**Kick-off: survey quadcopter for the rental fleet**

A rental firm wants a quadcopter survey drone for surveyors who map quarries and building sites. It photographs the ground straight down and logs the position of every picture to a few centimetres, with corrections over the mobile network. The surveyors' software works out the tilt of each picture itself.

Customers land on one foot, carry the aircraft by whatever offers a grip, and fly in drizzle.

**What it must do**
- Carry the firm's 24-megapixel camera: 0.25 kg, 12 to 26 V. Body 77 x 58 x 38.5 mm, lens 56 mm across and 26 mm long, four M2.5 threads on 66 x 46 mm around the lens.
- Fly 30 minutes per charge and land with 15 % left. The firm's chargers are for 22.2 V packs.
- Give at least twice its weight in thrust, for gusty quarry edges.
- Land by itself on rough ground, with 40 mm clear under its lowest point.
- Let a gloved customer change the pack without tools.
- Have a way to cut the motors' supply that doesn't pass through the autopilot.

**Limits**
- 3.2 kg at take-off, camera included.
- 900 mm square with the rotors turning, and 300 mm high, for the van's shelf.
- The depot must change a broken arm in 30 minutes, with hand keys and no soldering.

**Making it**
- 150 a year.
- 3,500 euros to build, camera included.
- We are a small sheet-metal and machining shop. There are 2,000 euros for moulds and dies in all, and we can't machine fibre composites, because we have no extraction for the dust.

Please come back with a layout, the load cases and a frank list of what falls short.

**Design reasoning**

**Half an hour out of a 900 mm square**

Endurance sets the rotors, so I start there. My mass budget is 2,490 g. An aluminium frame may bring that to about 2,800 g, so I size for 2,800 g: 27.5 N, or 6.9 N per rotor.

Large, slow propellers hover most cheaply. Four of 16 inch, or 406 mm, with their motors on a 314 mm radius, sweep 850 mm and leave 38 mm between discs. With the same gap, 17 inch propellers need 902 mm and miss the limit. A 386 mm set on a 300 mm radius would need about 300 W and give only 29 minutes. Six rotors inside 900 mm could only be about 280 mm each; their smaller total disc area costs 18 % more hover power, and they need two more drives. Four it is.

The discs total 0.518 m², so ideal hover power is 27.5^1.5 / √(2 x 1.225 x 0.518) = 128 W. With propellers at 60 %, drives at 80 % and 15 W for electronics and camera, I expect about 285 W. Six 7.8 Ah pouch cells in series hold 22.2 x 7.8 = 173 Wh. With 15 % kept back that is 31 minutes.

Each rotor takes 53 W at about 3,700 rpm, which is 0.14 N m. A bought 380 rpm/V outrunner gives 0.025 N m per ampere: 0.2 N m lasting at 8 A and 0.4 N m peak at 16 A. Full thrust of 18 N needs about 0.36 N m. No reducer is needed. Four motors at 16 A draw 64 A, under the pack's 80 A fuse and the cells' 78 A peak. The frame's flight load is 22 N per motor, full thrust with a gust on top.

**Arms that must not ring**

Folding arms would pack smaller, but the aircraft already fits the shelf unfolded, and a hinge adds play. I use fixed 15 mm square tubes. Carbon would be lighter, but we can't cut it, and bought-in machined tubes work against the price. The mass limit leaves room for 6061 aluminium.

Strength is easy. At the outer bolt hole, 22 N acts on a 232 mm lever and gives 16 MPa. A landing on one leg at three times the weight, 82 N, gives 60 MPa. Tripled at the hole's edge, that is 48 MPa against about 95 in fatigue, and 180 against a yield of about 240.

Stiffness decides the wall. Hover shakes the arm at 62 Hz. With a 2 mm wall the tube's stiffness is 55 N/mm over its 224 mm overhang, and with 0.15 kg at the tip that means 97 Hz if the root were rigid. Allowing for give in the root, I estimate 78 Hz. A 1 mm wall has 0.61 of the stiffness and would drop to about 66 Hz, too close to hover.

Each tube slides into a milled corner block up to a steel pin. Two M4 bolts from the belly pull tube, block and floor together through a nut bar inside the tube. The 82 N landing puts about 1.2 kN on the outer bolt.

The legs stand under the motors. Their wide stance resists tipping, and the feet stay far outside the lens's view; a skid under the hull would stand much closer to it. They are 10 x 1 mm 7075 tubes with rubber feet.

**A box that is also the heat path**

The hull is 138 mm square and 50 mm high: four corner blocks, a 2 mm floor, a 1.5 mm deck and four 1.5 mm walls. A one-piece nylon shell would have fewer parts, but nylon is about forty times less stiff than aluminium at the arm roots, and it would insulate the speed controllers. These press on the floor through soft pads, with a finned sink below. The computer and the modem press on the deck in the same way.

At 150 a year, sheet is cut by laser, blocks and mounts are milled, and odd shapes are sintered from nylon powder. That needs no moulds for plastic. Only the feet and one rubber key need moulds, and both are simple pressings.

**A camera without motors**

A motorised gimbal would hold the camera level, but it adds motors, a controller and a delicate joint to a rental unit. The software solves tilt, so only vibration matters. The camera sits on a 1 mm plate over four silicone balls, which stand on a second plate. Four 61 mm posts hang that plate from a top plate, which a short pylon joins to the hull. The lens has 3 mm all round in the lower plate. A laser range finder beside it handles landing; it is the lowest point, 47 mm up.

**The pack as a handle**

People will lift the aircraft by its pack, so the pack must hold it. A strap and a loose plug would be cheaper, but they get left undone. I put the latch in the airframe, because packs are dropped and bought in numbers: they get blind pockets and no moving latch parts.

Four steel studs on one sliding frame catch 1.8 mm over ledges in the pack. A pull on the pack only presses the frame against the deck. Two springs hold it shut with 2 x 0.86 N/mm x 5 mm = 8.6 N, and a button in the tail wall moves it. Guides enter the pack 4 mm before the power pins do.

**Boards, wires and drizzle**

The power board lies low, with the four speed controllers soldered under it. A tray above carries the flight controller, computer, satellite receiver, modem and control receiver. Three phase wires run inside each arm to a latching plug. The pack's connector stands on posts from the floor, so the deck lifts off without a wire on it. The navigation antenna sits on a nose bracket and the helical antenna on one at the tail.

A button in the left wall is wired to the pack's own output switch, past the autopilot. An output of the control receiver works the same line. That receiver takes its 5 V straight from the power board, because if the autopilot fed it, the two would fail together. Foam closes the seams over and under the walls, the connector and the latch button; the upright seams only overlap the corner blocks. The collars cover the studs' slots, and two 3 mm holes drain the floor.

**Building and mending**

Arms, cage, boards, walls, deck and pack are built as units. The floor comes first, then the cage, power board, corners and arms, tray, walls and deck. The nose antenna overhangs the deck and goes on after it. Propellers go on last. To change an arm, the depot unscrews an antenna bracket and the end wall behind it (at the tail, the latch button too), holds them aside on their leads, unlatches one plug and removes two bolts.

**Against the brief**

- Camera: met; the 66 x 46 mm pattern fits, and the full pack's 25.2 V stays under the camera's 26 V.
- Picture positions and landing by itself: to be tested.
- 30 minutes with 15 % left: not shown. My estimate is 173 Wh x 0.85 / 285 W = 31 minutes; to be flown. That margin is thinner than my guesses at the efficiencies, and 100 g more would use it up; the wires alone take part of that. If the measured hover power tops 294 W, the frame must lose mass or the cells must grow.
- 22.2 V: met by six cells of 3.7 V. Charging needs a lead in the box, which isn't in the model yet, because the pack's connector is recessed and the pack is dead until it is seated. The lead is to carry the deck's half of the connector, a link across the presence contacts and a button that wakes the pack. Beside its plug must stand a guide like the deck's: the pack has a pocket for it on one side of the connector only, so the lead can't go in the wrong way round and swap plus and minus. It goes into the pack before the charger is started. The firm must still name the plug on its chargers.
- Thrust: 72 N against 27.5 N, 2.6 times; to be tested on a stand.
- Ground clearance: met, 47 mm against 40.
- Landing on one foot and carrying: the arms bear the bending, as worked out above. A sideways push on a leg and its M5 stud, and a jerk on the pack's nylon ledges or an antenna bracket, must still be calculated.
- Mass: about 2.8 kg for the parts as drawn, plus the wires, against 3.2 kg; to be weighed.
- Size: met, 850 mm square against 900, and 250 mm high against 300.
- Pack change: no tools needed. I estimate 30 to 45 N on the button with friction, so gloved thumbs must try it.
- Motor cut-off: met by the wiring. The button sits between two propeller discs, so it serves with the rotors at rest; with them turning, the transmitter cuts the supply through the control receiver's own output. Neither way passes through the autopilot. The transmitter's cut has a guarded switch to itself, and the receiver is set to leave its output off when the signal is lost, because in the air a cut drops the aircraft. Both the cut and the lost signal are to be tested with the propellers off.
- Drizzle: to be tested; I claim no IP rating.
- Arm change: hand keys and no soldering, if the spare arm comes complete with motor and leg; the slack in the antenna leads is to be tried and the 30 minutes timed.
- Price and tooling: not costed. Before release the parts must be priced against 3,500 euros, and the two rubber moulds against 2,000. The unmotorised camera mount, the aluminium arms and the lack of plastic moulds serve them.

Three weak spots remain. Near 4,700 rpm the rotors cross the arms' resonance, and the controller must not dwell there. I limit the tilt to 35 degrees in the autopilot: steady flight then takes at most 1 / cos 35° = 1.22 times the hover thrust, about 4,100 rpm, and only gusts and quick climbs pass through the resonance. The first arm needs a tap test. The latch button pushes 26 mm off centre, so the frame twists; I allow 1 mm of extra travel for that, still to be tried. And a failed speed controller means changing the whole power board.

design.py (build123d, millimetres) builds the pieces and their assembly, and ends with product, the parts list, where each made piece names the folder of its shop programs. Its other words: bodies: what moves as one, the first standing still; joins: how the copies of a body hold; joints: a tree, each at 0 in the pose drawn; after: joints that move first; holds_by: the pair that keeps a setting, or hand, or load; stops: copies that meet at the end of a range; springs: their two ends; cables: drawn only; order: each copy with the way it comes from, and how far; show: about six seconds of the product at work; comes_out: pulls right out; flexes: a piece that bends as the hinge; yearly: how many are made in a year; spec: the ratings, loads, sizes and flows of such a product; drives: what moves each axis; tools: tool points with their payload; balances: it walks, flies, swims or balances. Part 1 of 3:

FILE: design.py
"""Quadcopter survey drone. The nose points to -y, the aircraft's right side to -x."""
import math
from functools import cache

from build123d import *


# ---------------------------------------------------------------- sizes: fasteners
CLEAR = {2: 2.4, 2.5: 2.9, 3: 3.4, 4: 4.5}  # clearance holes, by thread
PITCH = {2: 0.4, 2.5: 0.45, 3: 0.5, 4: 0.7, 5: 0.8, 42: 0.75}
KEY = {2: 1.3, 2.5: 1.5, 3: 2, 4: 2.5}  # hexagon sockets of button and countersunk heads
BUTTON = {2.5: (4.7, 1.4), 3: (5.7, 1.65), 4: (7.6, 2.2)}  # ISO 7380 heads
SUNK = 2.24  # ISO 10642 head, in diameters
TAPPING_D, TAPPING_PILOT, HEAT_SET_L = 2.2, 1.7, 4
SMA_D, SMA_PITCH, SMA_HOLE, SMA_AF, SMA_NUT_H, SMA_THREAD_L, SMA_TAIL = 6.35, 0.706, 6.5, 8, 2, 10, 8  # SMA bulkhead, 1/4-36 UNS
SMA_FLAT, SMA_HOLE_FLAT, SMA_GRIP = 2.7, 2.8, 5  # the jack's flat and its D hole, from the axis; thread that a plug takes, face to face
DOWEL_D, DOWEL_L, DOWEL_PILOT, DOWEL_BORE, DOWEL_HOLE = 3, 6, 2.8, 2.98, 3.1  # ISO 2338 m6: pressed into a reamed bore, free in a drilled hole

# ---------------------------------------------------------------- sizes: arms and legs
MOTOR_R = 314
ARM_ANGLES = (225, 135, 45, 315)  # front right, rear right, rear left, front left
ARM_W, ARM_Z = 15, 169.5
ARM_WALL = 2  # keeps the arm's first bending mode, about 78 Hz, above the 62 Hz of the hovering rotors
ARM_ROOT_R, ARM_OVER = 66.5, 29.5  # the tube's inner end, and its length past the motor
ARM_BOLT_R, NUT_BAR, ARM_DRAIN_R, ARM_DRAIN_D = (72, 81.5), (17.5, 10, 6), 93, 2
ROOT_NOSE, ROOT_LEAD, ROOT_END_T, ROOT_CHANNEL_Z = 2, 1, 1.2, 1.5
ARM_WIRE_X, ARM_WIRE_D = -7, 8
MOUNT_SCREW_X = (-28, 25.5)
MOUNT_D, MOUNT_T, MOUNT_IN, MOUNT_BLEND, MOUNT_CORNER = 35, 4, -35.5, 8, 3
MOUNT_CBORE_D, MOUNT_CBORE_H, MOUNT_SLOT = 6.2, 2, (42, 9)
INSERT_W, INSERT_IN, INSERT_CAP_T, INSERT_RELIEF_R, INSERT_LEAD = ARM_W - 2 * ARM_WALL - 0.3, -33, 1.5, 2.6, 0.8
INSERT_SLOT_W, INSERT_SLOTS_X = 7.5, [(-19, -7.25), (9, 17.5)]  # wire way and lightening slot
INSERT_BAR_T, INSERT_BOSS_X = 5, (-8, 6)  # full height only at the leg
LEG_D, LEG_WALL, LEG_Z, LEG_SEAT_Z, LEG_HOLE = 10, 1, 8, ARM_Z - INSERT_W / 2, 10.5
PLUG_D, PLUG_L, PLUG_COLLAR, PLUG_M, PLUG_STUD_L = 7.75, 20, 2, 5, 7
PLUG_RELIEF_D, PLUG_RELIEF_L, PLUG_BORE, PLUG_BORE_L = 3.9, 1.6, 5, 13
FOOT_D, FOOT_TOP_D, FOOT_H, FOOT_ROUND, FOOT_SLOPE = 36, 20.4, 24, 5.5, 25
FOOT_MOUTH_D, FOOT_MOUTH_H, FOOT_SOCKET_D = 14.5, 3, 10.1
FOOT_STEM_D, FOOT_SKIRT_T, FOOT_CORE_H = 14, 2.5, 18  # cored out between stem and skirt

# ---------------------------------------------------------------- sizes: motor and propeller (z from the motor's base)
MOTOR_Z = ARM_Z + ARM_W / 2 + MOUNT_T
BASE_D, BASE_T, NECK_D, NECK_H, MOTOR_PCD = 30, 3, 16, 14.5, 25
BASE_WINDOW, BASE_WINDOW_R = (10, 3.6), 11
BELL_D, BELL_Z, STACK_H, SEAT_D, SEAT_Z, SEAT_T = 44.5, 9.5, 5, 18, 20, 1.6
SPOKES, SPOKE_W = 6, 3.4
STATOR_D, SLOTS, POLES, AIR_GAP, FLUX_BORE = 40, 18, 24, 0.25, 42.4
MAGNET_W, MAGNET_H, SPOKE_GAP = 4, 4.6, 0.3  # the spokes run this far over stator and coils
TOOTH_W, YOKE_D, COIL_R, COIL_W, COIL_OVER = 1.8, 23, (12, 18.6), 3.9, 1.2
SHAFT_D, SHAFT_Z, CLIP_T, CLIP_GROOVE_D = 4, (0.3, 25), 0.6, 3.2  # DIN 6799 clip
BEARING_D, BEARING_W, BEARING_RACE_D, BEARING_Z = 9, 4, 5.6, (1.6, 10.5)  # 684 bearings
LEAD_R, PHASE_PITCH = 6.3, 2.15
COIL_LINK_Z, COIL_TAIL_W = (BELL_Z - 0.8, BELL_Z - 0.1), 1.2  # the coils' links under the stator, and their tails to the leads
PROP_SCREW_X, PROP_SCREW_DEEP = 6, 4.5
ADAPTER_H, ADAPTER_FLOOR, ADAPTER_SLOT_W, PILOT_BORE = 5, 2.5, 13.2, 4.03
HUB_L, HUB_W, HUB_T, HUB_BORE = 24, 13, 3, 4.01
CAP_L, CAP_W, CAP_T = 22, 10, 2
PROP_R = 203
PROP_ANGLES = (0, 90, 0, 90)
# radius, leading edge (across, up), trailing edge (across, up), thickness, thickness at the edges; heights from the hub's middle
BLADE = [(HUB_L / 2, HUB_W / 2, 0, -HUB_W / 2, 0, HUB_T, HUB_T), (21, 7.6, 0.9, -6.5, 0, 2.9, 1.8), (31, 10.4, 3.7, -6.6, 0, 2.8, 0.9),
         (44, 14.4, 7.0, -6.8, 0, 2.7, 0.5), (59, 18.2, 9.2, -7, 0, 2.6, 0.5), (75, 20.6, 9.5, -7, -0.1, 2.5, 0.5),
         (92, 21, 8.1, -7, -0.3, 2.3, 0.5), (109, 20, 6.2, -6.9, -0.5, 2.1, 0.5), (127, 18.4, 4.7, -6.5, -0.6, 1.9, 0.5),
         (145, 16.3, 3.5, -6, -0.6, 1.7, 0.5), (162, 14, 2.6, -5.5, -0.6, 1.5, 0.5), (177, 11.4, 1.9, -4.9, -0.5, 1.3, 0.5),
         (188, 8.6, 1.3, -4.2, -0.3, 1.1, 0.5), (197, 5.5, 0.9, -3.4, 0, 0.9, 0.5), (PROP_R, 1.5, 0.6, -2.5, 0.2, 0.7, 0.5)]

# ---------------------------------------------------------------- sizes: hull
HULL, HULL_Z, HULL_H, CORNER_CUT = 69, 150, 50, 11  # half width, belly, height, corner
FLOOR_T, DECK_T, WALL_T, SEAM, PLATE_FILLET = 2, 1.5, 1.5, 0.25, 1
POST_EDGE, LAND_EDGE = 54.5, 47.5  # where a root block's face and the land behind a wall begin
BLOCK_IN_R, BLOCK_HEAD_R, BLOCK_BLEND, SLEEVE_Z, SLEEVE_W, SOCKET_W = 60, 76.5, 8.5, 29, 18.4, 15.2
BLOCK_SCREW_R, BLOCK_SCREW_V, STOP_PIN_L = 80.5, 7.5, 16
WALL_SCREW_X, WALL_SCREW_Z, M2_TAP_H, WALL_CORNER = 51, (10, 33.5), 5.2, 2
SEAL_T, SEAL_GAP, SEAL_W = 1.5, 1, 4  # foam in the seams over and under each wall
PORT_Z = 24.5
LTE_PORT_X, LTE_STUB = -33, (9, 50)  # in the tail wall
DRAIN_D, DRAIN_Y = 3, 58  # they also vent the barometer
SINK_AT, SINK_L, SINK_W, SINK_H, SINK_BASE, FINS, FIN_T = (33.5, -17.5), 37.5, 27, 9, 2.5, 10, 1.5
SINK_SCREW_X = (-4, 8)
BRACKET_W, BRACKET_T, BRACKET_TOP, BRACKET_DECK_T, BRACKET_REACH = 27.6, 13.8, 60, 3, 31  # heights from the belly
BRACKET_SHOULDER, BRACKET_WAIST, BRACKET_TIP_R, CHEEK_T = 44.5, (10, 41.5), 4.8, 5
BRACKET_SCREWS, BRACKET_CBORE_D, BRACKET_GRIP = [(-6.2, 42.6), (6.2, 42.6), (0, 35.5)], 5.9, 9
BRACKET_SLOT, BRACKET_SLOT_Z, BRACKET_MOUTH = (4.2, 8.4), 44.8, (11, 3.6)
TIE, TIE_SCREW_X, WALL_CABLE_Z, WALL_CABLE_D, LEAD_D = (28, 6, 16), 11, 42.5, 5, 2
NAV_OUT, NAV_D, NAV_SCREW_X, NAV_SCREW_OUT, NAV_CABLE_OUT = 27.5, 68, 5.8, 16.8, 9.5  # out from the wall
NAV_PROFILE = [(0, 0), (21, 0), (31, 2.6), (33.4, 4.5), (NAV_D / 2, 7.8), (33.6, 8), (NAV_D / 2, 8.2), (NAV_D / 2, 12), (17, 14.2), (16.5, 14.8), (0, 15.2)]
NAV_LAMP_W, NAV_LAMP_R, NAV_LAMP_Z = 11, 23, 3.4
NAV_SOCKET = (7, 3.8, 7)  # well for its lead's plug
HELIX_OUT, HELIX_D, HELIX_H, HELIX_GAP = 23, (33, 27), 39.5, 0.5
ROD_PROFILE = [(0, 0), (4.6, 0), (4.6, 20.5), (5.1, 21), (5.1, 42.5), (3.4, 51.5), (3.2, 138.5), (2.4, 139.5), (0, 139.5)]
ROD_PIN_AT = 24.5

# ---------------------------------------------------------------- sizes: electronics
BOARD_T = 1.6
ESC_X, ESC_Y, ESC_W, ESC_H, ESC_PAD = 15, (11, 33), 15, 6.8, (18, 13, 1.5)
ESC_PINS = [(14.5, 4, 1.8), (14.5, -4, 1.8), (19.5, 0, 0.9)]  # plus, minus, throttle: along, across, the board's hole
PHASE_SOCKET, PHASE_NOSE, PHASE_BODY, PHASE_POLE, PHASE_BARB = (7, 12, 5.4), (6, 9.8, 3.6), 9, 3.5, 0.5
STANDOFF_AT, CLINCH_D, CLINCH_L, STANDOFF_L, STANDOFF_AF = (27, 31), 4.2, 10, 12, 5.5
POWER_BOARD, POWER_BOARD_R, BOARD_HOLE, INLET_HOLE, INLET_X = (96, 80), 10, 3.2, 3, -42
SENSE_PLUG, SIGNAL_PLUG, COMPUTER_PLUG_Y, BUTTON_PLUG_Y, PACK_PLUG_Y, PAYLOAD_PLUG_X, RECEIVER_PLUG_X = (-31, 20.5), (26, 13), -22, 8, 22, 7.6, -6
GH_PITCH, GH_ENDS, GH_T, GH_L, GH_MATED = 1.25, 4.5, 4.2, 4.2, 7.3  # JST GH socket, and its length with the plug in
TRAY_T, TRAY_BOSS_D, TRAY_BOSS_H, TRAY_X, TRAY_Y, TRAY_RIB = 1.6, 5.4, 5.4, (-50, 32), 35, (26.3, 1.5, 6.4)
FC_PITCH, FC_W, FC_HOLE, SOFT_MOUNT_D, SOFT_MOUNT_LIP = 30.5, 38, 4, 6, 1.5
# centre, size, screws from the centre
COMPUTER = ((46, 0), (30, 65), [(x, y) for x in (-11.5, 11.5) for y in (-29, 29)])
MODEM = ((-38, 0), (24, 24), [(-9, -9), (9, 9)])
RTK = ((0, 42), (46, 28), [(x, y) for x in (-20, 20) for y in (-11, 11)])
RECEIVER = ((-14, -45), (20, 22), [(7, -8), (-7, 8)])
HOT_CHIP, CHIP_PAD_T, CHIP_GAP = (14, 14, 2), 6, 5  # computer and modem press their chips through soft pads against the deck
DOCK_X = 57  # connector, guides, pads and studs stand in two rows, under the pack's ends
CONNECTOR, CONNECTOR_H, CONNECTOR_KERB, CONNECTOR_SCREW, CONNECTOR_POST_L = (10.5, 22), 14, 1.5, 14.5, 40
CONNECTOR_PITCH, CONNECTOR_PIN, SIGNAL_PIN, SIGNAL_PIN_AT = 11, (4.5, 7.5), (1, 5), (2, 1.2)  # power contacts as in the XT90; the signal pins meet last and part first
DECK_EAR, PACK_EAR, CONNECTOR_SEAL_W = (7, 3), (5.2, 5), 2.75
GUIDE_Y, GUIDE_D, GUIDE_H, GUIDE_TIP, GUIDE_TAP_H, GUIDE_LAND = 22, 6, 13, (1, 7.5), 7.5, 2.5
PACK_PAD, DOCK_FOAM_T = (10, 14), 3

# ---------------------------------------------------------------- sizes: pack latch (z from the deck's top)
STUD_Y, LATCH_TRAVEL, LATCH_BITE = 37, 2.4, 1.8
STUD_HEAD, STUD_CONE, STUD_NECK_D, STUD_COLLAR = (7, 0.5), (2.6, 2.8), 3, (10, 1)  # diameter, height; the cone is 38 degrees off the axis
STUD_SHOULDER_D, STUD_SHANK_D, STUD_GROOVE, STUD_END, STUD_SLOT_W = 5, 4, (3.2, 0.7), 1.2, 5.4  # groove for a DIN 6799 clip
STUD_CLIP = (7, 0.6)
LATCH_T, LATCH_BAR_W, LATCH_RAIL_X, LATCH_KNEE_Y, LATCH_MIDDLE_Y = 2.5, 4.5, 26, 14, 8
PUSH_Z, PUSH_STEM_D, PUSH_HOLE, PUSH_HEAD, PUSH_BOSS, PUSH_SEAL = 40.5, 6, 7, (12, 2), (11, 6), (2, 1.4)  # height from the belly; foam: free, squeezed
PUSH_OVERTRAVEL = 1  # takes up the frame's play and flex, so that the studs far from the button come free too
SPRING_X, SPRING_Z, SPRING_D, SPRING_WIRE, SPRING_COILS, SPRING_FREE, SPRING_L = 6, -5, 5, 0.5, 7, 16, 11
SPRING_PEG, SEAT, SEAT_SCREW_X = (3.6, 2), (22, 6.5, 6.5), 7.5

# ---------------------------------------------------------------- sizes: pack (z from its underside)
DECK_TOP, PACK_FLOAT = HULL_Z + HULL_H, 0.5  # its pads lift the pack against the studs' heads
PACK_Z = DECK_TOP + PACK_FLOAT
PACK_X, PACK_Y, PACK_H, PACK_LOW_R, PACK_TOP_R, PACK_LEAN, PACK_CHAMFER = 66, 61.5, 39, 11, 3.5, 12, 2
PACK_WALL, PACK_RIM, PACK_LIP = 1.6, 3.2, (55.4, 1.1, 2.5)
RECESS_X, RECESS_Z, RECESS, RECESS_FLOOR_Y = 30.5, 23.7, (25.4, 10.4), 54.5
LAMP_Y, LAMP_PITCH, LAMP_Z, LAMP_D, LAMP_COUNT, PIPE_L = 22, 10, 11.5, 3, 5, 2.4
KEY_Z, KEY_SIZE = 22.1, (21, 5.6)
KEY_SKIRT, KEY_PIP = (4, 0.8), (4, 1)  # the pip stands 0.6 off the switch
PACK_SCREW, PACK_BOSS_D = (60, 50.5), 7
DOCK_DEPTH, DOCK_PLAY, LEDGE_T, LEDGE_HOLE, POCKET_T = 1.6, 0.3, 2.4, 8.2, 1.1  # blind pockets for what stands on the deck
CELL_X, CELL_Y, CELL_T, CELLS, TAB_Y, TAB_W, TAB_Z = (-47, 50), 51, 4.8, 6, 20, 12, 2.2
PAD, PAD_T, PAD_Y = (88, 12), 8, 42  # 7 thick when new, half thick when the cells have swollen by a tenth
CRADLE_Y, CRADLE_T, CRADLE_H = CELL_Y + 0.3, 1.2, 31
BMS_X, BMS_Y, BMS_H, BMS_LUG_Z = -50, 45, 34, 28
GAUGE_X, GAUGE, GAUGE_Z, GAUGE_SCREW, GAUGE_WIRE, GAUGE_WIRE_PITCH = 56.9, (48, 21), 20.3, (20, 6.2), (13, 7.2), 3

# ---------------------------------------------------------------- sizes: camera cage (y from the lens axis)
CAGE_Y, CAGE_T, TOP_PLATE_T, TOP_PLATE_Z, FLOAT_Z, FIXED_Z = 11, 1, 1.5, 135, 85, 73
POST_X, POST_Y, POST_AF, POST_TAP_H, POST_MARGIN = 20, 53, 5, 7, 3.6
POST_L = TOP_PLATE_Z - FIXED_Z - CAGE_T
TOP_WINDOW, TOP_WINDOW_Y = (27, 26), 36.5
PYLON, PYLON_R, PYLON_SCREW_Y, PYLON_BORE = (15, 42), 2, 14, 8
PYLON_H = HULL_Z - TOP_PLATE_Z - TOP_PLATE_T
DAMPER_FRONT, DAMPER_D, DAMPER_NECK, DAMPER_FLANGE, EAR_R = (47, -47), 13.3, 6.5, (11.5, 2), 5.8
DAMPER_REAR = (8, 42.5)
CAGE_X, CAGE_REAR, FIXED_LENS_D, FLOAT_LENS_D = 41.5, 31, 62, 57
CAMERA, LENS_D, LENS_L, FILTER_D, FILTER_T, CAMERA_PLUG = (77, 58, 38.5), 56, 24.5, 54, 1.5, (17, 2.6)
CAMERA_SCREW, LENS_M, LENS_THREAD_L = (33, 23), 42, 5  # T2 lens thread
RANGE_Y, RANGE_W, RANGE_H, RANGE_CORNER, RANGE_WALL, RANGE_LID_T = -54, 41, 13, 1.5, 1.5, 1.2
RANGE_FUNNEL = [(21.5, 23), (26, 16)]  # depth under the plate, diameter
RANGE_SCREW, RANGE_BOARD_Z, RANGE_BOARD_X, RANGE_EYE_D, RANGE_CABLE = (15.5, 15.5), -9, 11, 11, (15.5, 6.5)
GROMMET_HOLE, GROMMET_BORE, GROMMET_OD, GROMMET_F = 4, 2.5, 6.5, 1.2  # the range finder's grommet: hole, bore, flange and its height

UP = (Align.CENTER, Align.CENTER, Align.MIN)
DOWN = (Align.CENTER, Align.CENTER, Align.MAX)
CUT = Mode.SUBTRACT
FLIP = Rot(180, 0, 0)


# ---------------------------------------------------------------- patterns and features
def four(x, y):
    return [(x, y), (-x, y), (-x, -y), (x, -y)]


def along_arm(r, v=0, angle=45):
    """The point r out along an arm and v to its left."""
    c, s = math.cos(math.radians(angle)), math.sin(math.radians(angle))
    return (r * c - v * s, r * s + v * c)


def both_sides(half):
    return half + [(-x, *rest) for x, *rest in reversed(half)]


def at_z(points, z):
    return [(x, y, z) for x, y in points]


def rounded(corners):
    """A polygon whose corners are (x, y) or (x, y, radius), anticlockwise."""
    with BuildSketch() as outline:
        Polygon(*[c[:2] for c in corners], align=None)
        for x, y, radius in (c for c in corners if len(c) == 3):
            fillet(outline.vertices().sort_by_distance((x, y, 0))[0], radius)
    return outline.sketch


def turned(profile):
    """A half section (radius, z), ready to revolve about z."""
    return Plane.XZ * rounded(profile)


def block(x, y, z, mode=Mode.ADD):
    with Locations((sum(x) / 2, sum(y) / 2, sum(z) / 2)):
        Box(abs(x[1] - x[0]), abs(y[1] - y[0]), abs(z[1] - z[0]), mode=mode)


def bore(d, depth):
    Cylinder(d / 2, depth, align=DOWN, mode=CUT)


def countersunk(d, depth):
    bore(CLEAR[d], depth)
    Cone(CLEAR[d] / 2, SUNK * d / 2, (SUNK * d - CLEAR[d]) / 2, align=DOWN, mode=CUT)


def tapped(d, depth):
    bore(d, depth)
    bore(d - PITCH[d], depth + 3 * PITCH[d])


def hexagon(across_flats, z):
    with BuildSketch(Plane.XY.offset(z)) as outline:
        RegularPolygon(across_flats / 2, 6, major_radius=False)
    return outline.sketch


def d_hole():
    """For an SMA bulkhead: its flat keeps the jack from turning."""
    with BuildSketch() as hole:
        Circle(SMA_HOLE / 2)
        with Locations((SMA_HOLE_FLAT + SMA_HOLE / 2, 0)):
            Rectangle(SMA_HOLE, SMA_HOLE, mode=CUT)
    return hole.sketch


def round_the_hull(places):
    return [along_arm(r, v, a) for a in ARM_ANGLES for r, v in places]


QUARTERS = [(-1, -1), (-1, 1), (1, 1), (1, -1)]  # in the order of the arms
MOTOR_SCREWS = [along_arm(MOTOR_PCD / 2, 0, a) for a in ARM_ANGLES]
PROP_SCREWS = [(-PROP_SCREW_X, 0), (PROP_SCREW_X, 0)]
STOP_PIN_R = ARM_ROOT_R - ROOT_NOSE - DOWEL_D / 2
BLOCK_SCREWS = round_the_hull([(BLOCK_SCREW_R, v) for v in (-BLOCK_SCREW_V, BLOCK_SCREW_V)])
ARM_BOLTS = round_the_hull([(r, 0) for r in ARM_BOLT_R])
STOP_PINS, FLOOR_DOWELS, DECK_DOWELS = (round_the_hull([p]) for p in ((STOP_PIN_R, 0), (BLOCK_SCREW_R, BLOCK_SCREW_V), (BLOCK_SCREW_R, 0)))
WALL_SCREWS = [(x, z) for x in (-WALL_SCREW_X, WALL_SCREW_X) for z in WALL_SCREW_Z]
STANDOFFS = four(*STANDOFF_AT)
PYLON_SCREWS = [(0, -PYLON_SCREW_Y), (0, PYLON_SCREW_Y)]
SINK_SCREWS = [(x, 0) for x in SINK_SCREW_X]
FC_SCREWS = four(FC_PITCH / 2, FC_PITCH / 2)
HIGH_SCREWS, LOW_SCREWS = ([(c[0] + x, c[1] + y) for c, _, screws in pair for x, y in screws] for pair in ((COMPUTER, MODEM), (RTK, RECEIVER)))
CONNECTOR_AT, EAR_SCREWS = (-DOCK_X, 0), [(0, -CONNECTOR_SCREW), (0, CONNECTOR_SCREW)]
CONNECTOR_SCREWS = [(-DOCK_X, y) for _, y in EAR_SCREWS]
POLES_Y = (CONNECTOR_PITCH / 2, -CONNECTOR_PITCH / 2)  # plus, minus
STUDS, PACK_PADS = four(DOCK_X, STUD_Y), four(DOCK_X, GUIDE_Y)
GUIDE_AT = PACK_PADS[1::2]
SPRING_Y = (LATCH_MIDDLE_Y - LATCH_BAR_W / 2 - SPRING_L, LATCH_MIDDLE_Y - LATCH_BAR_W / 2)
SEAT_SCREWS = both_sides([(SEAT_SCREW_X, SPRING_Y[0] - SEAT[1] / 2)])
LAMPS_Y = [LAMP_Y + LAMP_PITCH * (k - LAMP_COUNT // 2) for k in range(LAMP_COUNT)]
GAUGE_SCREWS = [(-GAUGE_SCREW[0], GAUGE_SCREW[1]), GAUGE_SCREW]
POSTS = four(POST_X, POST_Y)
DAMPERS = both_sides([DAMPER_FRONT, DAMPER_REAR])
RANGE_SCREWS = both_sides([RANGE_SCREW])
RANGE_BOARD_SCREWS = both_sides([(RANGE_BOARD_X, 0)])
NAV_SCREWS = both_sides([(NAV_SCREW_X, -NAV_SCREW_OUT)])
NUT_BAR_R = sum(ARM_BOLT_R) / 2
NUT_BAR_SCREWS = [(r - NUT_BAR_R, 0) for r in ARM_BOLT_R]
PHASES_V = (-PHASE_PITCH, 0, PHASE_PITCH)
# x, the side of the tube (1 is the top), diameter
ARM_HOLES = [*[(x, 1, CLEAR[3]) for x in MOUNT_SCREW_X], (ARM_WIRE_X, 1, ARM_WIRE_D), (0, -1, LEG_HOLE),
             *[(r - MOTOR_R, -1, CLEAR[4]) for r in ARM_BOLT_R], (ARM_DRAIN_R - MOTOR_R, -1, ARM_DRAIN_D)]


# ---------------------------------------------------------------- arms and legs
@cache
def make_arm():
    """Square tube along x; the origin is on the motor's axis."""
    with BuildPart() as arm:
        with BuildSketch(Plane.YZ.offset(ARM_ROOT_R - MOTOR_R)):
            Rectangle(ARM_W, ARM_W)
            Rectangle(ARM_W - 2 * ARM_WALL, ARM_W - 2 * ARM_WALL, mode=CUT)
        extrude(amount=MOTOR_R - ARM_ROOT_R + ARM_OVER)
        for x, side, d in ARM_HOLES:
            with Locations(Plane((x, 0, side * ARM_W / 2), z_dir=(0, 0, side))):
                bore(d, ARM_WALL)
    return arm.part


@cache
def make_nut_bar():
    """It lies on the tube's bottom wall: two bolts from the belly draw arm, root block and floor together, through solid metal."""
    with BuildPart() as bar:
        Box(*NUT_BAR, align=UP)
        with Locations(*NUT_BAR_SCREWS):
            Hole(4 / 2)
    return bar.part


@cache
def make_root_plug():
    """It holds the nut bar at the tube's holes, leads the arm into its socket, and carries the wires over the bolts. The origin is on the tube's end."""
    half, middle = INSERT_W / 2, NUT_BAR_R - ARM_ROOT_R
    start, end = middle - NUT_BAR[0] / 2 - 0.15, middle + NUT_BAR[0] / 2 + 0.15
    with BuildPart() as plug:
        block((-ROOT_NOSE, 0), (-ARM_W / 2 + 0.1, ARM_W / 2 - 0.1), (-ARM_W / 2 + 0.1, ARM_W / 2 - 0.1))
        block((0, end + ROOT_END_T), (-half, half), (-half, half))
        chamfer(plug.edges().group_by(Axis.X)[0], ROOT_LEAD)
        chamfer(plug.edges().group_by(Axis.X)[-1], 0.3)
        block((start, end), (-half, half), (-half, ARM_WALL - ARM_W / 2 + NUT_BAR[2] + 0.05), CUT)
        block((-ROOT_NOSE, end + ROOT_END_T), (-INSERT_SLOT_W / 2, INSERT_SLOT_W / 2), (ROOT_CHANNEL_Z, ARM_W), CUT)
        block((start, end), (-INSERT_SLOT_W / 2, INSERT_SLOT_W / 2), (0, ARM_W), CUT)
    return plug.part


INSERT_STEPS_X = [(INSERT_IN, INSERT_BOSS_X[0]), (INSERT_BOSS_X[1], ARM_OVER)]


@cache
def make_arm_insert():
    """Bonded into the arm's tip: it takes the mount's screws and the leg, and its flange caps the tube."""
    half = INSERT_W / 2
    with BuildPart() as insert:
        with BuildSketch(Plane.XY.offset(-half)) as plan:
            with Locations(((INSERT_IN + ARM_OVER) / 2, 0)):
                Rectangle(ARM_OVER - INSERT_IN, INSERT_W)
            chamfer(plan.vertices().group_by(Axis.X)[0], INSERT_LEAD)
            with Locations(*[(ARM_OVER - INSERT_RELIEF_R, y) for y in (-half, half)]):
                Circle(INSERT_RELIEF_R, mode=CUT)
            for x0, x1 in INSERT_SLOTS_X:
                with Locations(((x0 + x1) / 2, 0)):
                    SlotCenterToCenter(x1 - x0, INSERT_SLOT_W, mode=CUT)
        extrude(amount=INSERT_W)
        for x in INSERT_STEPS_X:
            block(x, (-half, half), (-half, half - INSERT_BAR_T), CUT)
        block((ARM_OVER, ARM_OVER + INSERT_CAP_T), (-ARM_W / 2, ARM_W / 2), (-ARM_W / 2, ARM_W / 2))
        Hole(PLUG_M / 2)
        with Locations(*[(x, 0) for x in MOUNT_SCREW_X]):
            Hole(3 / 2)
    return insert.part


@cache
def make_motor_mount():
    with BuildPart() as mount:
        with BuildSketch() as plan:
            with Locations(((MOUNT_IN + ARM_OVER) / 2, 0)):
                RectangleRounded(ARM_OVER - MOUNT_IN, ARM_W, MOUNT_CORNER)
            Circle(MOUNT_D / 2)
            fillet(plan.vertices().filter_by(lambda v: abs(math.hypot(v.X, v.Y) - MOUNT_D / 2) < 0.01 and abs(v.Y) > 1), MOUNT_BLEND)
            SlotOverall(*MOUNT_SLOT, mode=CUT)
        extrude(amount=MOUNT_T)
        with Locations(*[(x, 0, MOUNT_T) for x in MOUNT_SCREW_X], *[Pos(x, y) * FLIP for x, y in MOTOR_SCREWS]):
            bore(CLEAR[3], MOUNT_T)
            bore(MOUNT_CBORE_D, MOUNT_CBORE_H)
    return mount.part


LEG_L = LEG_SEAT_Z - PLUG_COLLAR - LEG_Z


@cache
def make_leg():
    with BuildPart() as leg:
        with BuildSketch():
            Circle(LEG_D / 2)
            Circle(LEG_D / 2 - LEG_WALL, mode=CUT)
        extrude(amount=LEG_L)
    return leg.part


@cache
def make_leg_plug():
    """Spigot for the leg, collar and M5 stud; the origin is on the collar's seat."""
    end, r, m = -PLUG_COLLAR - PLUG_L, PLUG_D / 2, PLUG_M / 2
    with BuildPart() as plug:
        revolve(turned([(0, end), (r - 0.5, end), (r, end + 0.5), (r, -PLUG_COLLAR), (LEG_D / 2, -PLUG_COLLAR), (LEG_D / 2, -0.4), (LEG_D / 2 - 0.4, 0),
                        (PLUG_RELIEF_D / 2, 0), (PLUG_RELIEF_D / 2, PLUG_RELIEF_L), (m, PLUG_RELIEF_L), (m, PLUG_STUD_L - 0.6), (m - 0.6, PLUG_STUD_L), (0, PLUG_STUD_L)]), Axis.Z)
        with Locations(Pos(0, 0, end) * FLIP):
            bore(PLUG_BORE, PLUG_BORE_L)
    return plug.part


@cache
def make_foot():
    sole = FOOT_D / 2 - FOOT_ROUND + FOOT_ROUND / math.tan(math.radians(90 - FOOT_SLOPE) / 2)
    stem, skirt, slope = FOOT_STEM_D / 2, FOOT_D / 2 - FOOT_SKIRT_T, (sole - FOOT_TOP_D / 2) / FOOT_H
    with BuildPart() as foot:
        revolve(turned([(0, 0), (sole, 0, FOOT_ROUND), (FOOT_TOP_D / 2, FOOT_H, 0.8), (FOOT_MOUTH_D / 2, FOOT_H), (FOOT_MOUTH_D / 2 - 0.3, FOOT_H - FOOT_MOUTH_H),
                        (FOOT_SOCKET_D / 2, FOOT_H - FOOT_MOUTH_H), (FOOT_SOCKET_D / 2, LEG_Z), (0, LEG_Z)]), Axis.Z)
        revolve(turned([(stem, 0), (skirt, 0), (skirt - 0.3, FOOT_ROUND + 1, 3), (sole - slope * FOOT_CORE_H - FOOT_SKIRT_T - 0.3, FOOT_CORE_H, 0.6), (stem + 0.6, FOOT_CORE_H, 0.6)]), Axis.Z, mode=CUT)
    return foot.part


# ---------------------------------------------------------------- the bought motor, part by part
LEADS = [(-math.sqrt(LEAD_R**2 - v**2), v) for v in PHASES_V]
MAGNET_R = STATOR_D / 2 + AIR_GAP
SPOKE_UNDERSIDE = [(SEAT_D / 2, SEAT_Z - SEAT_T), (MAGNET_R, BELL_Z + STACK_H + SPOKE_GAP)]


@cache
def make_motor_base():
    with BuildPart() as base:
        revolve(turned([(BEARING_D / 2, 0), (BASE_D / 2, 0), (BASE_D / 2, BASE_T, 0.5), (NECK_D / 2, BASE_T), (NECK_D / 2, NECK_H), (BEARING_D / 2, NECK_H), (BEARING_D / 2, BEARING_Z[1]),
                        (BEARING_D / 2 - 0.7, BEARING_Z[1]), (BEARING_D / 2 - 0.7, BEARING_Z[0] + BEARING_W), (BEARING_D / 2, BEARING_Z[0] + BEARING_W)]), Axis.Z)
        with BuildSketch():
            with PolarLocations(BASE_WINDOW_R, 4):
                SlotOverall(*BASE_WINDOW, rotation=90)
        extrude(amount=BASE_T, mode=CUT)
        with Locations(*at_z(MOTOR_SCREWS, BASE_T)):
            bore(3, BASE_T)
        with Locations(*[Pos(x, y) * FLIP for x, y in LEADS]):
            bore(2, BELL_Z)
        for x, y in LEADS:
            block((-NECK_D / 2, x), (y - COIL_TAIL_W / 2 - 0.1, y + COIL_TAIL_W / 2 + 0.1), (COIL_LINK_Z[0] - 0.1, BELL_Z), CUT)
    return base.part


@cache
def make_motor_stator():
    with BuildPart() as stator:
        with BuildSketch(Plane.XY.offset(BELL_Z)):
            Circle(STATOR_D / 2)
            Circle(COIL_R[1] + 0.3, mode=CUT)
            with PolarLocations(STATOR_D / 2, SLOTS, start_angle=180 / SLOTS):
                Rectangle(4, 1.4, mode=CUT)
            with PolarLocations(sum(COIL_R) / 2, SLOTS):
                Rectangle(COIL_R[1] - COIL_R[0] + 2, TOOTH_W)
            Circle(YOKE_D / 2)
            Circle(NECK_D / 2, mode=CUT)
        extrude(amount=STACK_H)
    return stator.part


@cache
def make_motor_windings():
    """The upper end turns slope down under the spokes; three tails pass through the neck to the leads."""
    low, high = COIL_LINK_Z
    with BuildPart() as windings:
        with BuildSketch(Plane.YZ.offset(COIL_R[0]), mode=Mode.PRIVATE) as turn:
            with Locations((0, BELL_Z + STACK_H / 2)):
                RectangleRounded(COIL_W, STACK_H + 2 * COIL_OVER, 1)
                Rectangle(TOOTH_W, STACK_H, mode=CUT)
        coil = extrude(turn.sketch, COIL_R[1] - COIL_R[0], mode=Mode.PRIVATE)
        with PolarLocations(0, SLOTS):
            add(coil)
        revolve(turned([*[(r, z - SPOKE_GAP) for r, z in SPOKE_UNDERSIDE], (MAGNET_R, SEAT_Z)]), Axis.Z, mode=CUT)
        revolve(turned([(NECK_D / 2, low), (COIL_R[0] + 1, low), (COIL_R[0] + 1, high), (NECK_D / 2, high)]), Axis.Z)
        for x, y in LEADS:
            block((-COIL_R[0], x + COIL_TAIL_W / 2), (y - COIL_TAIL_W / 2, y + COIL_TAIL_W / 2), COIL_LINK_Z)
    return windings.part


@cache
def make_motor_bell():
    """Its spokes land on the flux ring, and its spigot is bonded into that ring over the magnets."""
    rim, top, hub = BELL_D / 2, BELL_Z + STACK_H, SEAT_D / 2
    with BuildPart() as bell:
        revolve(turned([(hub - 1, SEAT_Z - SEAT_T), *SPOKE_UNDERSIDE, (MAGNET_R, top), (rim, top), (rim - 0.4, top + 0.6), (hub, SEAT_Z), (hub - 1, SEAT_Z)]), Axis.Z)
        with BuildSketch():
            with PolarLocations(0, SPOKES, start_angle=90 / SPOKES * 2):
                Rectangle(BELL_D, SPOKE_W, align=(Align.MIN, Align.CENTER))
        extrude(amount=SEAT_Z, mode=Mode.INTERSECT)
        revolve(turned([(MAGNET_R, BELL_Z + MAGNET_H), (FLUX_BORE / 2, BELL_Z + MAGNET_H), (FLUX_BORE / 2, top), (MAGNET_R, top)]), Axis.Z)
        revolve(turned([(SHAFT_D / 2, NECK_H), (BEARING_RACE_D / 2, NECK_H), (BEARING_RACE_D / 2, SEAT_Z - SEAT_T), (hub + 0.2, SEAT_Z - SEAT_T), (hub + 0.2, SEAT_Z - 0.2), (hub, SEAT_Z), (SHAFT_D / 2, SEAT_Z)]), Axis.Z)
        with Locations(*at_z(PROP_SCREWS, SEAT_Z)):
            Cylinder(2.4, PROP_SCREW_DEEP, align=DOWN)
            bore(3, PROP_SCREW_DEEP)
    return bell.part


@cache
def make_motor_magnets():
    """The steel flux ring, which is the rotor's rim, with its magnets."""
    with BuildPart() as magnets:
        with BuildSketch(Plane.XY.offset(BELL_Z)):
            Circle(BELL_D / 2)
            Circle(FLUX_BORE / 2, mode=CUT)
        extrude(amount=STACK_H)
        with BuildSketch(Plane.XY.offset(BELL_Z)):
            with PolarLocations(MAGNET_R, POLES):
                Rectangle(1.1, MAGNET_W, align=(Align.MIN, Align.CENTER))
        extrude(amount=MAGNET_H)
    return magnets.part


@cache
def make_motor_shaft():
    r, groove = SHAFT_D / 2, BEARING_Z[0] - CLIP_T
    with BuildPart() as shaft:
        revolve(turned([(0, SHAFT_Z[0]), (r, SHAFT_Z[0]), (r, groove), (CLIP_GROOVE_D / 2, groove), (CLIP_GROOVE_D / 2, BEARING_Z[0]), (r, BEARING_Z[0]),
                        (r, SHAFT_Z[1] - 0.4), (r - 0.4, SHAFT_Z[1]), (0, SHAFT_Z[1])]), Axis.Z)
    return shaft.part


@cache
def make_ring(inside, outside, height):
    """The outline of a bearing ring, a circlip, a clinch standoff or a coil spring"""
    with BuildPart() as ring:
        with BuildSketch():
            Circle(outside / 2)
            Circle(inside / 2, mode=CUT)
        extrude(amount=height)
    return ring.part


# ---------------------------------------------------------------- propellers
@cache
def make_propeller_adapter():
    """Its two cheeks drive the flats of the propeller's hub."""
    with BuildPart() as adapter:
        Cylinder(SEAT_D / 2, ADAPTER_H, align=UP)
        block((-SEAT_D, SEAT_D), (-ADAPTER_SLOT_W / 2, ADAPTER_SLOT_W / 2), (ADAPTER_FLOOR, ADAPTER_H), CUT)
        Hole(PILOT_BORE / 2)
        with Locations(*PROP_SCREWS):
            Hole(CLEAR[3] / 2)
    return adapter.part


def blade_section(radius, lead_v, lead_z, trail_v, trail_z, thick, edge):
    """An arched aerofoil, thickest a third behind its leading edge."""
    hump = [(0, 0), (0.15, 0.7), (0.35, 1), (0.65, 0.68), (1, 0)]
    with BuildLine() as section:
        for side, share in ((1, 0.85), (-1, 0.15)):
            Spline(*[(radius, lead_v + s * (trail_v - lead_v), lead_z + s * (trail_z - lead_z) + side * (edge / 2 + share * h * (thick - edge))) for s, h in hump])
        for v, z in ((lead_v, lead_z), (trail_v, trail_z)):
            Line((radius, v, z - edge / 2), (radius, v, z + edge / 2))
    return Face(section.wire())


@cache
def make_propeller_ccw():
    """A bought carbon propeller, 16 x 6 inch, with the usual hub: a 4 mm bore and two M3 holes 12 apart. The origin is in the hub's middle."""
    sections = [blade_section(*row) for row in BLADE]
    with BuildPart() as propeller:
        Box(HUB_L, HUB_W, HUB_T)
        blade = loft(sections, mode=Mode.PRIVATE)
        with PolarLocations(0, 2):
            add(blade)
        Hole(HUB_BORE / 2)
        with Locations(*PROP_SCREWS):
            Hole(CLEAR[3] / 2)
    return propeller.part


@cache
def make_propeller_cw():
    """The other hand, so that the rotors' torques cancel"""
    left = make_propeller_ccw()
    with BuildPart() as propeller:
        add(mirror(left, Plane.XZ, mode=Mode.PRIVATE))
    return propeller.part


@cache
def make_propeller_cap():
    with BuildPart() as cap:
        with BuildSketch():
            SlotOverall(CAP_L, CAP_W)
        extrude(amount=CAP_T)
        with Locations(*at_z(PROP_SCREWS, CAP_T)):
            countersunk(3, CAP_T)
    return cap.part


# ---------------------------------------------------------------- hull (origin: the middle of the belly)
LAND = HULL - WALL_T
BLOCK_WAIST = LAND_EDGE + SLEEVE_W / math.sqrt(2)
BLOCK_HALF = [(HULL - CORNER_CUT, HULL), (POST_EDGE, HULL), (POST_EDGE, LAND), (LAND_EDGE, LAND), (LAND_EDGE, BLOCK_WAIST, BLOCK_BLEND), along_arm(BLOCK_IN_R, SLEEVE_W / 2)]
BLOCK_PLAN = BLOCK_HALF + [(y, x, *r) for x, y, *r in reversed(BLOCK_HALF)]
BLOCK_RIM_R = (POST_EDGE + LAND) / math.sqrt(2)
BLOCK_TOP_SCREWS = [along_arm(BLOCK_SCREW_R, v) for v in (-BLOCK_SCREW_V, BLOCK_SCREW_V)]
BLOCK_ARM_BOLTS = [along_arm(r) for r in ARM_BOLT_R]
BLOCK_STOP_PIN, BLOCK_FLOOR_DOWEL, BLOCK_DECK_DOWEL = STOP_PINS[2], FLOOR_DOWELS[2], DECK_DOWELS[2]
SOCKET_FLOOR = ARM_Z - HULL_Z - ARM_W / 2
SOCKET_Z = SOCKET_FLOOR + SOCKET_W / 2


@cache
def make_root_block():
    """The hull's corner: socket for the arm, doweled seats for floor and deck, lands for two walls. The floor's long dowel also stops the arm."""
    with BuildPart() as corner:
        extrude(rounded(BLOCK_PLAN), HULL_H)
        for reach, z0, z1 in ((BLOCK_RIM_R, 0, FLOOR_T), (BLOCK_HEAD_R, SLEEVE_Z, HULL_H), (BLOCK_RIM_R, HULL_H - DECK_T, HULL_H)):
            with BuildSketch(Plane.XY.offset(z0)):
                Rectangle(2 * reach, HULL, rotation=45)
            extrude(amount=z1 - z0, mode=CUT)
        with BuildSketch(Plane((0, 0, SOCKET_Z), x_dir=(-1, 1, 0), z_dir=(1, 1, 0))):
            Rectangle(SOCKET_W, SOCKET_W)
        extrude(amount=2 * HULL, mode=CUT)
        with Locations(*at_z(BLOCK_TOP_SCREWS, HULL_H - DECK_T)):
            tapped(2, M2_TAP_H)
        with Locations(*at_z(BLOCK_ARM_BOLTS, SOCKET_FLOOR)):
            bore(CLEAR[4], SOCKET_FLOOR)
        with Locations((*BLOCK_STOP_PIN, SOCKET_FLOOR)):
            bore(DOWEL_BORE, SOCKET_FLOOR)
        with Locations((*BLOCK_DECK_DOWEL, HULL_H), Pos(*BLOCK_FLOOR_DOWEL) * FLIP):
            bore(DOWEL_BORE, DOWEL_L + 0.2)
            bore(DOWEL_PILOT, DOWEL_L + 1)
        with Locations(*[Plane((WALL_SCREW_X, LAND, z), z_dir=(0, 1, 0)) for z in WALL_SCREW_Z], *[Plane((LAND, WALL_SCREW_X, z), z_dir=(1, 0, 0)) for z in WALL_SCREW_Z]):
            tapped(2, M2_TAP_H)
    return corner.part


def hull_outline():
    edge, land = POST_EDGE - SEAM, LAND - SEAM / 2
    corner = [(HULL, edge), (land, edge, PLATE_FILLET), (edge, land, PLATE_FILLET), (edge, HULL)]
    return rounded([(*along_arm(x, y, a), *r) for a in (0, 90, 180, 270) for x, y, *r in corner])


def in_hull(origin, points):
    return [(origin[0] + x, origin[1] + y) for x, y in points]


HULL_PYLON_SCREWS = in_hull((0, CAGE_Y), PYLON_SCREWS)
HULL_SINK_SCREWS = in_hull(SINK_AT, SINK_SCREWS)
TIE_TOP, TIE_SCREWS = HULL_H - DECK_T, four(TIE_SCREW_X, LAND - TIE[1] / 2)
DECK_SCREWS = BLOCK_SCREWS + TIE_SCREWS + SEAT_SCREWS
DRAINS = [(0, -DRAIN_Y), (0, DRAIN_Y)]


@cache
def make_floor():
    """It also spreads the speed controllers' heat to the heat sink."""
    with BuildPart() as floor:
        with BuildSketch():
            add(hull_outline())
            for d, points in ((PYLON_BORE, [(0, CAGE_Y)]), (CLEAR[3], HULL_PYLON_SCREWS + HULL_SINK_SCREWS + CONNECTOR_SCREWS), (CLEAR[4], ARM_BOLTS),
                              (DOWEL_HOLE, STOP_PINS + FLOOR_DOWELS), (CLINCH_D, STANDOFFS), (DRAIN_D, DRAINS)):
                with Locations(*points):
                    Circle(d / 2, mode=CUT)
        extrude(amount=FLOOR_T)
    return floor.part


@cache
def make_deck():
    """The hull's roof, which carries no wire. The studs' collars cover its slots, and a seal its window."""
    with BuildPart() as deck:
        with BuildSketch():
            add(hull_outline())
            with Locations(*in_hull((0, -LATCH_TRAVEL / 2), STUDS)):
                SlotOverall(STUD_SHOULDER_D + LATCH_TRAVEL, STUD_SLOT_W, rotation=90, mode=CUT)
            with Locations(CONNECTOR_AT):
                RectangleRounded(CONNECTOR[0] + 2 * SEAM, CONNECTOR[1] + 2 * SEAM, 2, mode=CUT)
            for d, points in ((CLEAR[3], GUIDE_AT), (DOWEL_HOLE, DECK_DOWELS)):
                with Locations(*points):
                    Circle(d / 2, mode=CUT)
        extrude(amount=DECK_T)
        with Locations(*at_z(DECK_SCREWS, DECK_T)):
            countersunk(2, DECK_T)
    return deck.part


WALL_L, WALL_Z = 2 * (POST_EDGE - SEAM), (FLOOR_T + SEAL_GAP, HULL_H - DECK_T - SEAL_GAP)


def wall(holes=(), ports=()):
    """A wall lying flat, outer face up; y is its height over the belly."""
    port = d_hole()
    with BuildPart() as panel:
        with BuildSketch():
            with Locations((0, sum(WALL_Z) / 2)):
                RectangleRounded(WALL_L, WALL_Z[1] - WALL_Z[0], WALL_CORNER)
            for x, y, d in holes:
                with Locations((x, y)):
                    Circle(d / 2, mode=CUT)
            for x in ports:
                with Locations((x, PORT_Z)):
                    add(port, mode=CUT)
        extrude(amount=WALL_T)
        with Locations(*at_z(WALL_SCREWS, WALL_T)):
            countersunk(2, WALL_T)
    return panel.part


END_WALL_HOLES = [(x, z, CLEAR[3]) for x, z in BRACKET_SCREWS] + [(0, WALL_CABLE_Z, WALL_CABLE_D)]


@cache
def make_end_wall():
    return wall(END_WALL_HOLES)


@cache
def make_tail_wall():
    return wall(END_WALL_HOLES + [(-LATCH_RAIL_X, PUSH_Z, PUSH_HOLE)], [-LTE_PORT_X])


@cache
def make_side_wall():
    return wall(ports=[0])


@cache
def make_wall_seal():
    """Stuck to floor or deck, and squeezed by a wall's edge; it is wide between the lands and the tie. Its outer edge lies on y = 0."""
    with BuildPart() as seal:
        with BuildSketch():
            Rectangle(WALL_L, WALL_T, align=(Align.CENTER, Align.MIN))
            with Locations(*both_sides([((LAND_EDGE + TIE[0] / 2) / 2, 0)])):
                Rectangle(LAND_EDGE - TIE[0] / 2 - 2 * SEAM, SEAL_W, align=(Align.CENTER, Align.MIN))
        extrude(amount=SEAL_T)
    return seal.part

@cache
def make_antenna_bracket():
    """Its back lies on y = 0 and it reaches toward -y; heights are over the belly."""
    half, under, tip = BRACKET_W / 2, BRACKET_TOP - BRACKET_DECK_T, BRACKET_SCREWS[2][1]
    face, drop, port = Plane.XZ.offset(BRACKET_T), under - BRACKET_SHOULDER, d_hole()
    with BuildPart() as bracket:
        with BuildSketch(Plane.XZ):
            add(rounded(both_sides([(BRACKET_TIP_R * 0.85, tip - BRACKET_TIP_R * 0.5), (*BRACKET_WAIST, 3), (half, BRACKET_SHOULDER, 2), (half, BRACKET_TOP)])))
            with Locations((0, tip)):
                Circle(BRACKET_TIP_R)
        extrude(amount=BRACKET_T)
        with BuildSketch(Plane.XY.offset(under)):
            add(rounded([(half, 0), (-half, 0), (-half, -BRACKET_REACH, 1), (half, -BRACKET_REACH, 1)]))
        extrude(amount=BRACKET_DECK_T)
        for x in (-half, half - CHEEK_T):
            with BuildSketch(Plane.YZ.offset(x)):
                add(rounded([(-BRACKET_T, under), (1 - BRACKET_REACH, under), (-BRACKET_T - drop, BRACKET_SHOULDER + 0.6, 9), (-BRACKET_T, BRACKET_SHOULDER + 0.6)]))
                add(rounded([(-BRACKET_T - 0.5, under - 0.5, 1), (-BRACKET_T - drop + 1.5, under - 0.5, 1), (-BRACKET_T - drop + 2.5, BRACKET_SHOULDER + 3, 6), (-BRACKET_T - 0.5, BRACKET_SHOULDER + 3, 1)]), mode=CUT)
            extrude(amount=CHEEK_T)
        with BuildSketch(face):
            with Locations((0, BRACKET_SLOT_Z)):
                SlotOverall(BRACKET_SLOT[1], BRACKET_SLOT[0], rotation=90)
            with Locations((0, under - BRACKET_MOUTH[1] / 2 - 0.2)):
                SlotOverall(*BRACKET_MOUTH)
        extrude(amount=-BRACKET_T + 2, mode=CUT)
        with Locations((0, -NAV_CABLE_OUT, BRACKET_TOP)):  # for the nose antenna's lead; either antenna covers it
            bore(BRACKET_SLOT[0] - 0.4, BRACKET_TOP - BRACKET_SLOT_Z)
        with BuildSketch(Plane.XZ):
            with Locations((0, BRACKET_SLOT_Z)):
                SlotOverall(BRACKET_SLOT[1], BRACKET_SLOT[0], rotation=90)
        extrude(amount=2, mode=CUT)
        with Locations(*[face * Pos(x, z) for x, z in BRACKET_SCREWS]):
            bore(CLEAR[3], BRACKET_T)
            bore(BRACKET_CBORE_D, BRACKET_T - BRACKET_GRIP)
        extrude(Pos(0, -HELIX_OUT, under) * port, BRACKET_DECK_T, mode=CUT)
        with Locations(*at_z(NAV_SCREWS, BRACKET_TOP)):
            bore(CLEAR[2.5], BRACKET_DECK_T)
    return bracket.part


@cache
def make_bracket_tie():
    """Behind an end wall and under the deck, it takes the bracket's screws and keeps the wall from twisting. Placed like the wall."""
    with BuildPart() as tie:
        block((-TIE[0] / 2, TIE[0] / 2), (TIE_TOP - TIE[2], TIE_TOP), (-TIE[1], 0))
        with Locations(*BRACKET_SCREWS):
            bore(3, TIE[1])
        with Locations((0, WALL_CABLE_Z)):
            bore(WALL_CABLE_D, TIE[1])
        with Locations(*[Plane((x, TIE_TOP, -TIE[1] / 2), z_dir=(0, 1, 0)) for x in (-TIE_SCREW_X, TIE_SCREW_X)]):
            tapped(2, M2_TAP_H)
    return tie.part


FIN_PITCH = (SINK_L - FIN_T) / (FINS - 1)


@cache
def make_heat_sink():
    """Its base lies under the floor, on thermal paste."""
    with BuildPart() as sink:
        Box(SINK_L, SINK_W, SINK_H, align=DOWN)
        with Locations((0, 0, -SINK_BASE)):
            with GridLocations(FIN_PITCH, 0, FINS - 1, 1):
                Box(FIN_PITCH - FIN_T, SINK_W, SINK_H, align=DOWN, mode=CUT)
        with Locations(*SINK_SCREWS):
            bore(3, SINK_BASE + 3 * PITCH[3])
    return sink.part


# ---------------------------------------------------------------- the pack's seat and latch (origin: the middle of the deck's top)
@cache
def make_pack_guide():
    """Tapered, so that the pack is free as soon as it lifts."""
    with BuildPart() as guide:
        revolve(turned([(0, 0), (GUIDE_D / 2, 0), (GUIDE_D / 2, GUIDE_H - GUIDE_TIP[1]), (GUIDE_D / 2 - GUIDE_TIP[0], GUIDE_H), (0, GUIDE_H)]), Axis.Z)
        with Locations(FLIP):
            tapped(3, GUIDE_TAP_H)
    return guide.part


@cache
def make_pack_pad():
    """Four of them and the connector's seal are squeezed by 30 %: about 25 N that keep the pack from rattling."""
    with BuildPart() as pad:
        with BuildSketch():
            RectangleRounded(*PACK_PAD, 1.5)
            Circle(GUIDE_D / 2, mode=CUT)
        extrude(amount=DOCK_FOAM_T)
    return pad.part


CONNECTOR_SEAL = [side + 2 * CONNECTOR_SEAL_W for side in CONNECTOR]


@cache
def make_connector_seal():
    with BuildPart() as seal:
        with BuildSketch():
            RectangleRounded(*CONNECTOR_SEAL, 2 + CONNECTOR_SEAL_W)
            RectangleRounded(*CONNECTOR, 2, mode=CUT)
        extrude(amount=DOCK_FOAM_T)
    return seal.part


LATCH_TOP = -DECK_T - SEAM
LATCH_BOTTOM = LATCH_TOP - LATCH_T
STUD_CATCH = PACK_FLOAT + DOCK_DEPTH + LEDGE_T
STUD_TOP, STUD_BOTTOM = STUD_CATCH + STUD_HEAD[1] + STUD_CONE[1], LATCH_BOTTOM - STUD_GROOVE[1] - STUD_END
PUSH_FACE, PUSH_L = LAND - PUSH_SEAL[1], PUSH_SEAL[1] + WALL_T + LATCH_TRAVEL + PUSH_OVERTRAVEL + PUSH_HEAD[1]
PUSH_PLANE = Plane((LATCH_RAIL_X, PUSH_FACE, PUSH_Z - HULL_H), z_dir=(0, 1, 0))


@cache
def make_latch_stud():
    """Its collar slides on the deck; the pack's ledge pushes its cone aside, and is then caught under its head."""
    head, neck, collar, shoulder, shank, groove = (d / 2 for d in (STUD_HEAD[0], STUD_NECK_D, STUD_COLLAR[0], STUD_SHOULDER_D, STUD_SHANK_D, STUD_GROOVE[0]))
    with BuildPart() as stud:
        revolve(turned([(0, STUD_BOTTOM), (shank, STUD_BOTTOM), (shank, LATCH_BOTTOM - STUD_GROOVE[1]), (groove, LATCH_BOTTOM - STUD_GROOVE[1]), (groove, LATCH_BOTTOM),
                        (shank, LATCH_BOTTOM), (shank, LATCH_TOP), (shoulder, LATCH_TOP), (shoulder, 0), (collar, 0), (collar, STUD_COLLAR[1]), (neck, STUD_COLLAR[1]),
                        (neck, STUD_CATCH), (head, STUD_CATCH), (head, STUD_CATCH + STUD_HEAD[1]), (STUD_CONE[0] / 2, STUD_TOP), (0, STUD_TOP)]), Axis.Z)
    return stud.part


def spring_pegs(y, way):
    with Locations(*[Plane((x, y, SPRING_Z), z_dir=(0, way, 0)) for x in (-SPRING_X, SPRING_X)]):
        Cylinder(SPRING_PEG[0] / 2, SPRING_PEG[1], align=UP)


@cache
def make_pack_latch():
    """A braced frame that slides under the deck and moves the four studs as one. Springs hold it toward the tail; a pull on the pack only presses it against the deck."""
    rail, boss = LATCH_RAIL_X, PUSH_FACE - PUSH_BOSS[1]
    bars = [((0, y), (DOCK_X, y)) for y in (-STUD_Y, STUD_Y)] + [((DOCK_X, s * STUD_Y), (rail, s * LATCH_KNEE_Y)) for s in (-1, 1)]
    bars += [((rail, -STUD_Y), (rail, STUD_Y)), ((0, LATCH_MIDDLE_Y), (rail, LATCH_MIDDLE_Y)), ((0, LATCH_MIDDLE_Y), (rail, STUD_Y)), ((0, -STUD_Y), (rail, -LATCH_KNEE_Y))]
    with BuildPart() as latch:
        with BuildSketch(Plane.XY.offset(LATCH_BOTTOM)):
            for (x0, y0), (x1, y1) in bars:
                with Locations(((x0 + x1) / 2, (y0 + y1) / 2)):
                    SlotCenterToCenter(math.hypot(x1 - x0, y1 - y0), LATCH_BAR_W, rotation=math.degrees(math.atan2(y1 - y0, x1 - x0)))
            mirror(about=Plane.YZ)
            with Locations(*STUDS):
                Circle(STUD_COLLAR[0] / 2 - 0.5)
                Circle((STUD_SHANK_D + SEAM) / 2, mode=CUT)
        extrude(amount=LATCH_T)
        with BuildSketch(Plane.YZ.offset(rail)):
            add(rounded([(STUD_Y, LATCH_TOP), (STUD_Y, LATCH_BOTTOM), (boss, PUSH_Z - HULL_H), (boss + 3, PUSH_Z - HULL_H), (boss + 3, LATCH_TOP)]))
        extrude(amount=LATCH_BAR_W / 2, both=True)
        with Locations(PUSH_PLANE):
            Cylinder(PUSH_BOSS[0] / 2, PUSH_BOSS[1], align=DOWN)
            bore(3.5, HEAT_SET_L + 1)  # for an M2.5 heat-set insert
        block((-SEAT[0] / 2 + 2, SEAT[0] / 2 - 2), (SPRING_Y[1], SPRING_Y[1] + 3), (SPRING_Z - SPRING_D / 2 - 0.5, LATCH_TOP))
        spring_pegs(SPRING_Y[1], -1)
    return latch.part


@cache
def make_spring_seat():
    with BuildPart() as seat:
        block((-SEAT[0] / 2, SEAT[0] / 2), (SPRING_Y[0] - SEAT[1], SPRING_Y[0]), (-DECK_T - SEAT[2], -DECK_T))
        spring_pegs(SPRING_Y[0], 1)
        with Locations(*at_z(SEAT_SCREWS, -DECK_T)):
            bore(3, HEAT_SET_L + 1.5)  # for M2 heat-set inserts
    return seat.part


@cache
def make_latch_button():
    """It reaches through the tail wall and is screwed to the latch; the origin is on its foot."""
    stem, head = PUSH_STEM_D / 2, PUSH_HEAD[0] / 2
    with BuildPart() as button:
        revolve(turned([(0, 0), (stem, 0), (stem, PUSH_L - PUSH_HEAD[1]), (head, PUSH_L - PUSH_HEAD[1]), (head, PUSH_L, 1), (0, PUSH_L)]), Axis.Z)
        with Locations((0, 0, PUSH_L)):
            countersunk(2.5, PUSH_L)
    return button.part


@cache
def make_button_seal():
    """The latch's springs press it against the inside of the wall."""
    with BuildPart() as seal:
        with BuildSketch():
            Circle(PUSH_BOSS[0] / 2)
            Circle(PUSH_HOLE / 2, mode=CUT)
        extrude(amount=PUSH_SEAL[0])
    return seal.part


# ---------------------------------------------------------------- electronics
def at_controller(k, along, across=0):
    """A place on the k-th speed controller, which points toward the nose or the tail."""
    x, y = along_arm(along, across, 90 * QUARTERS[k][1])
    return (QUARTERS[k][0] * ESC_X + x, y)
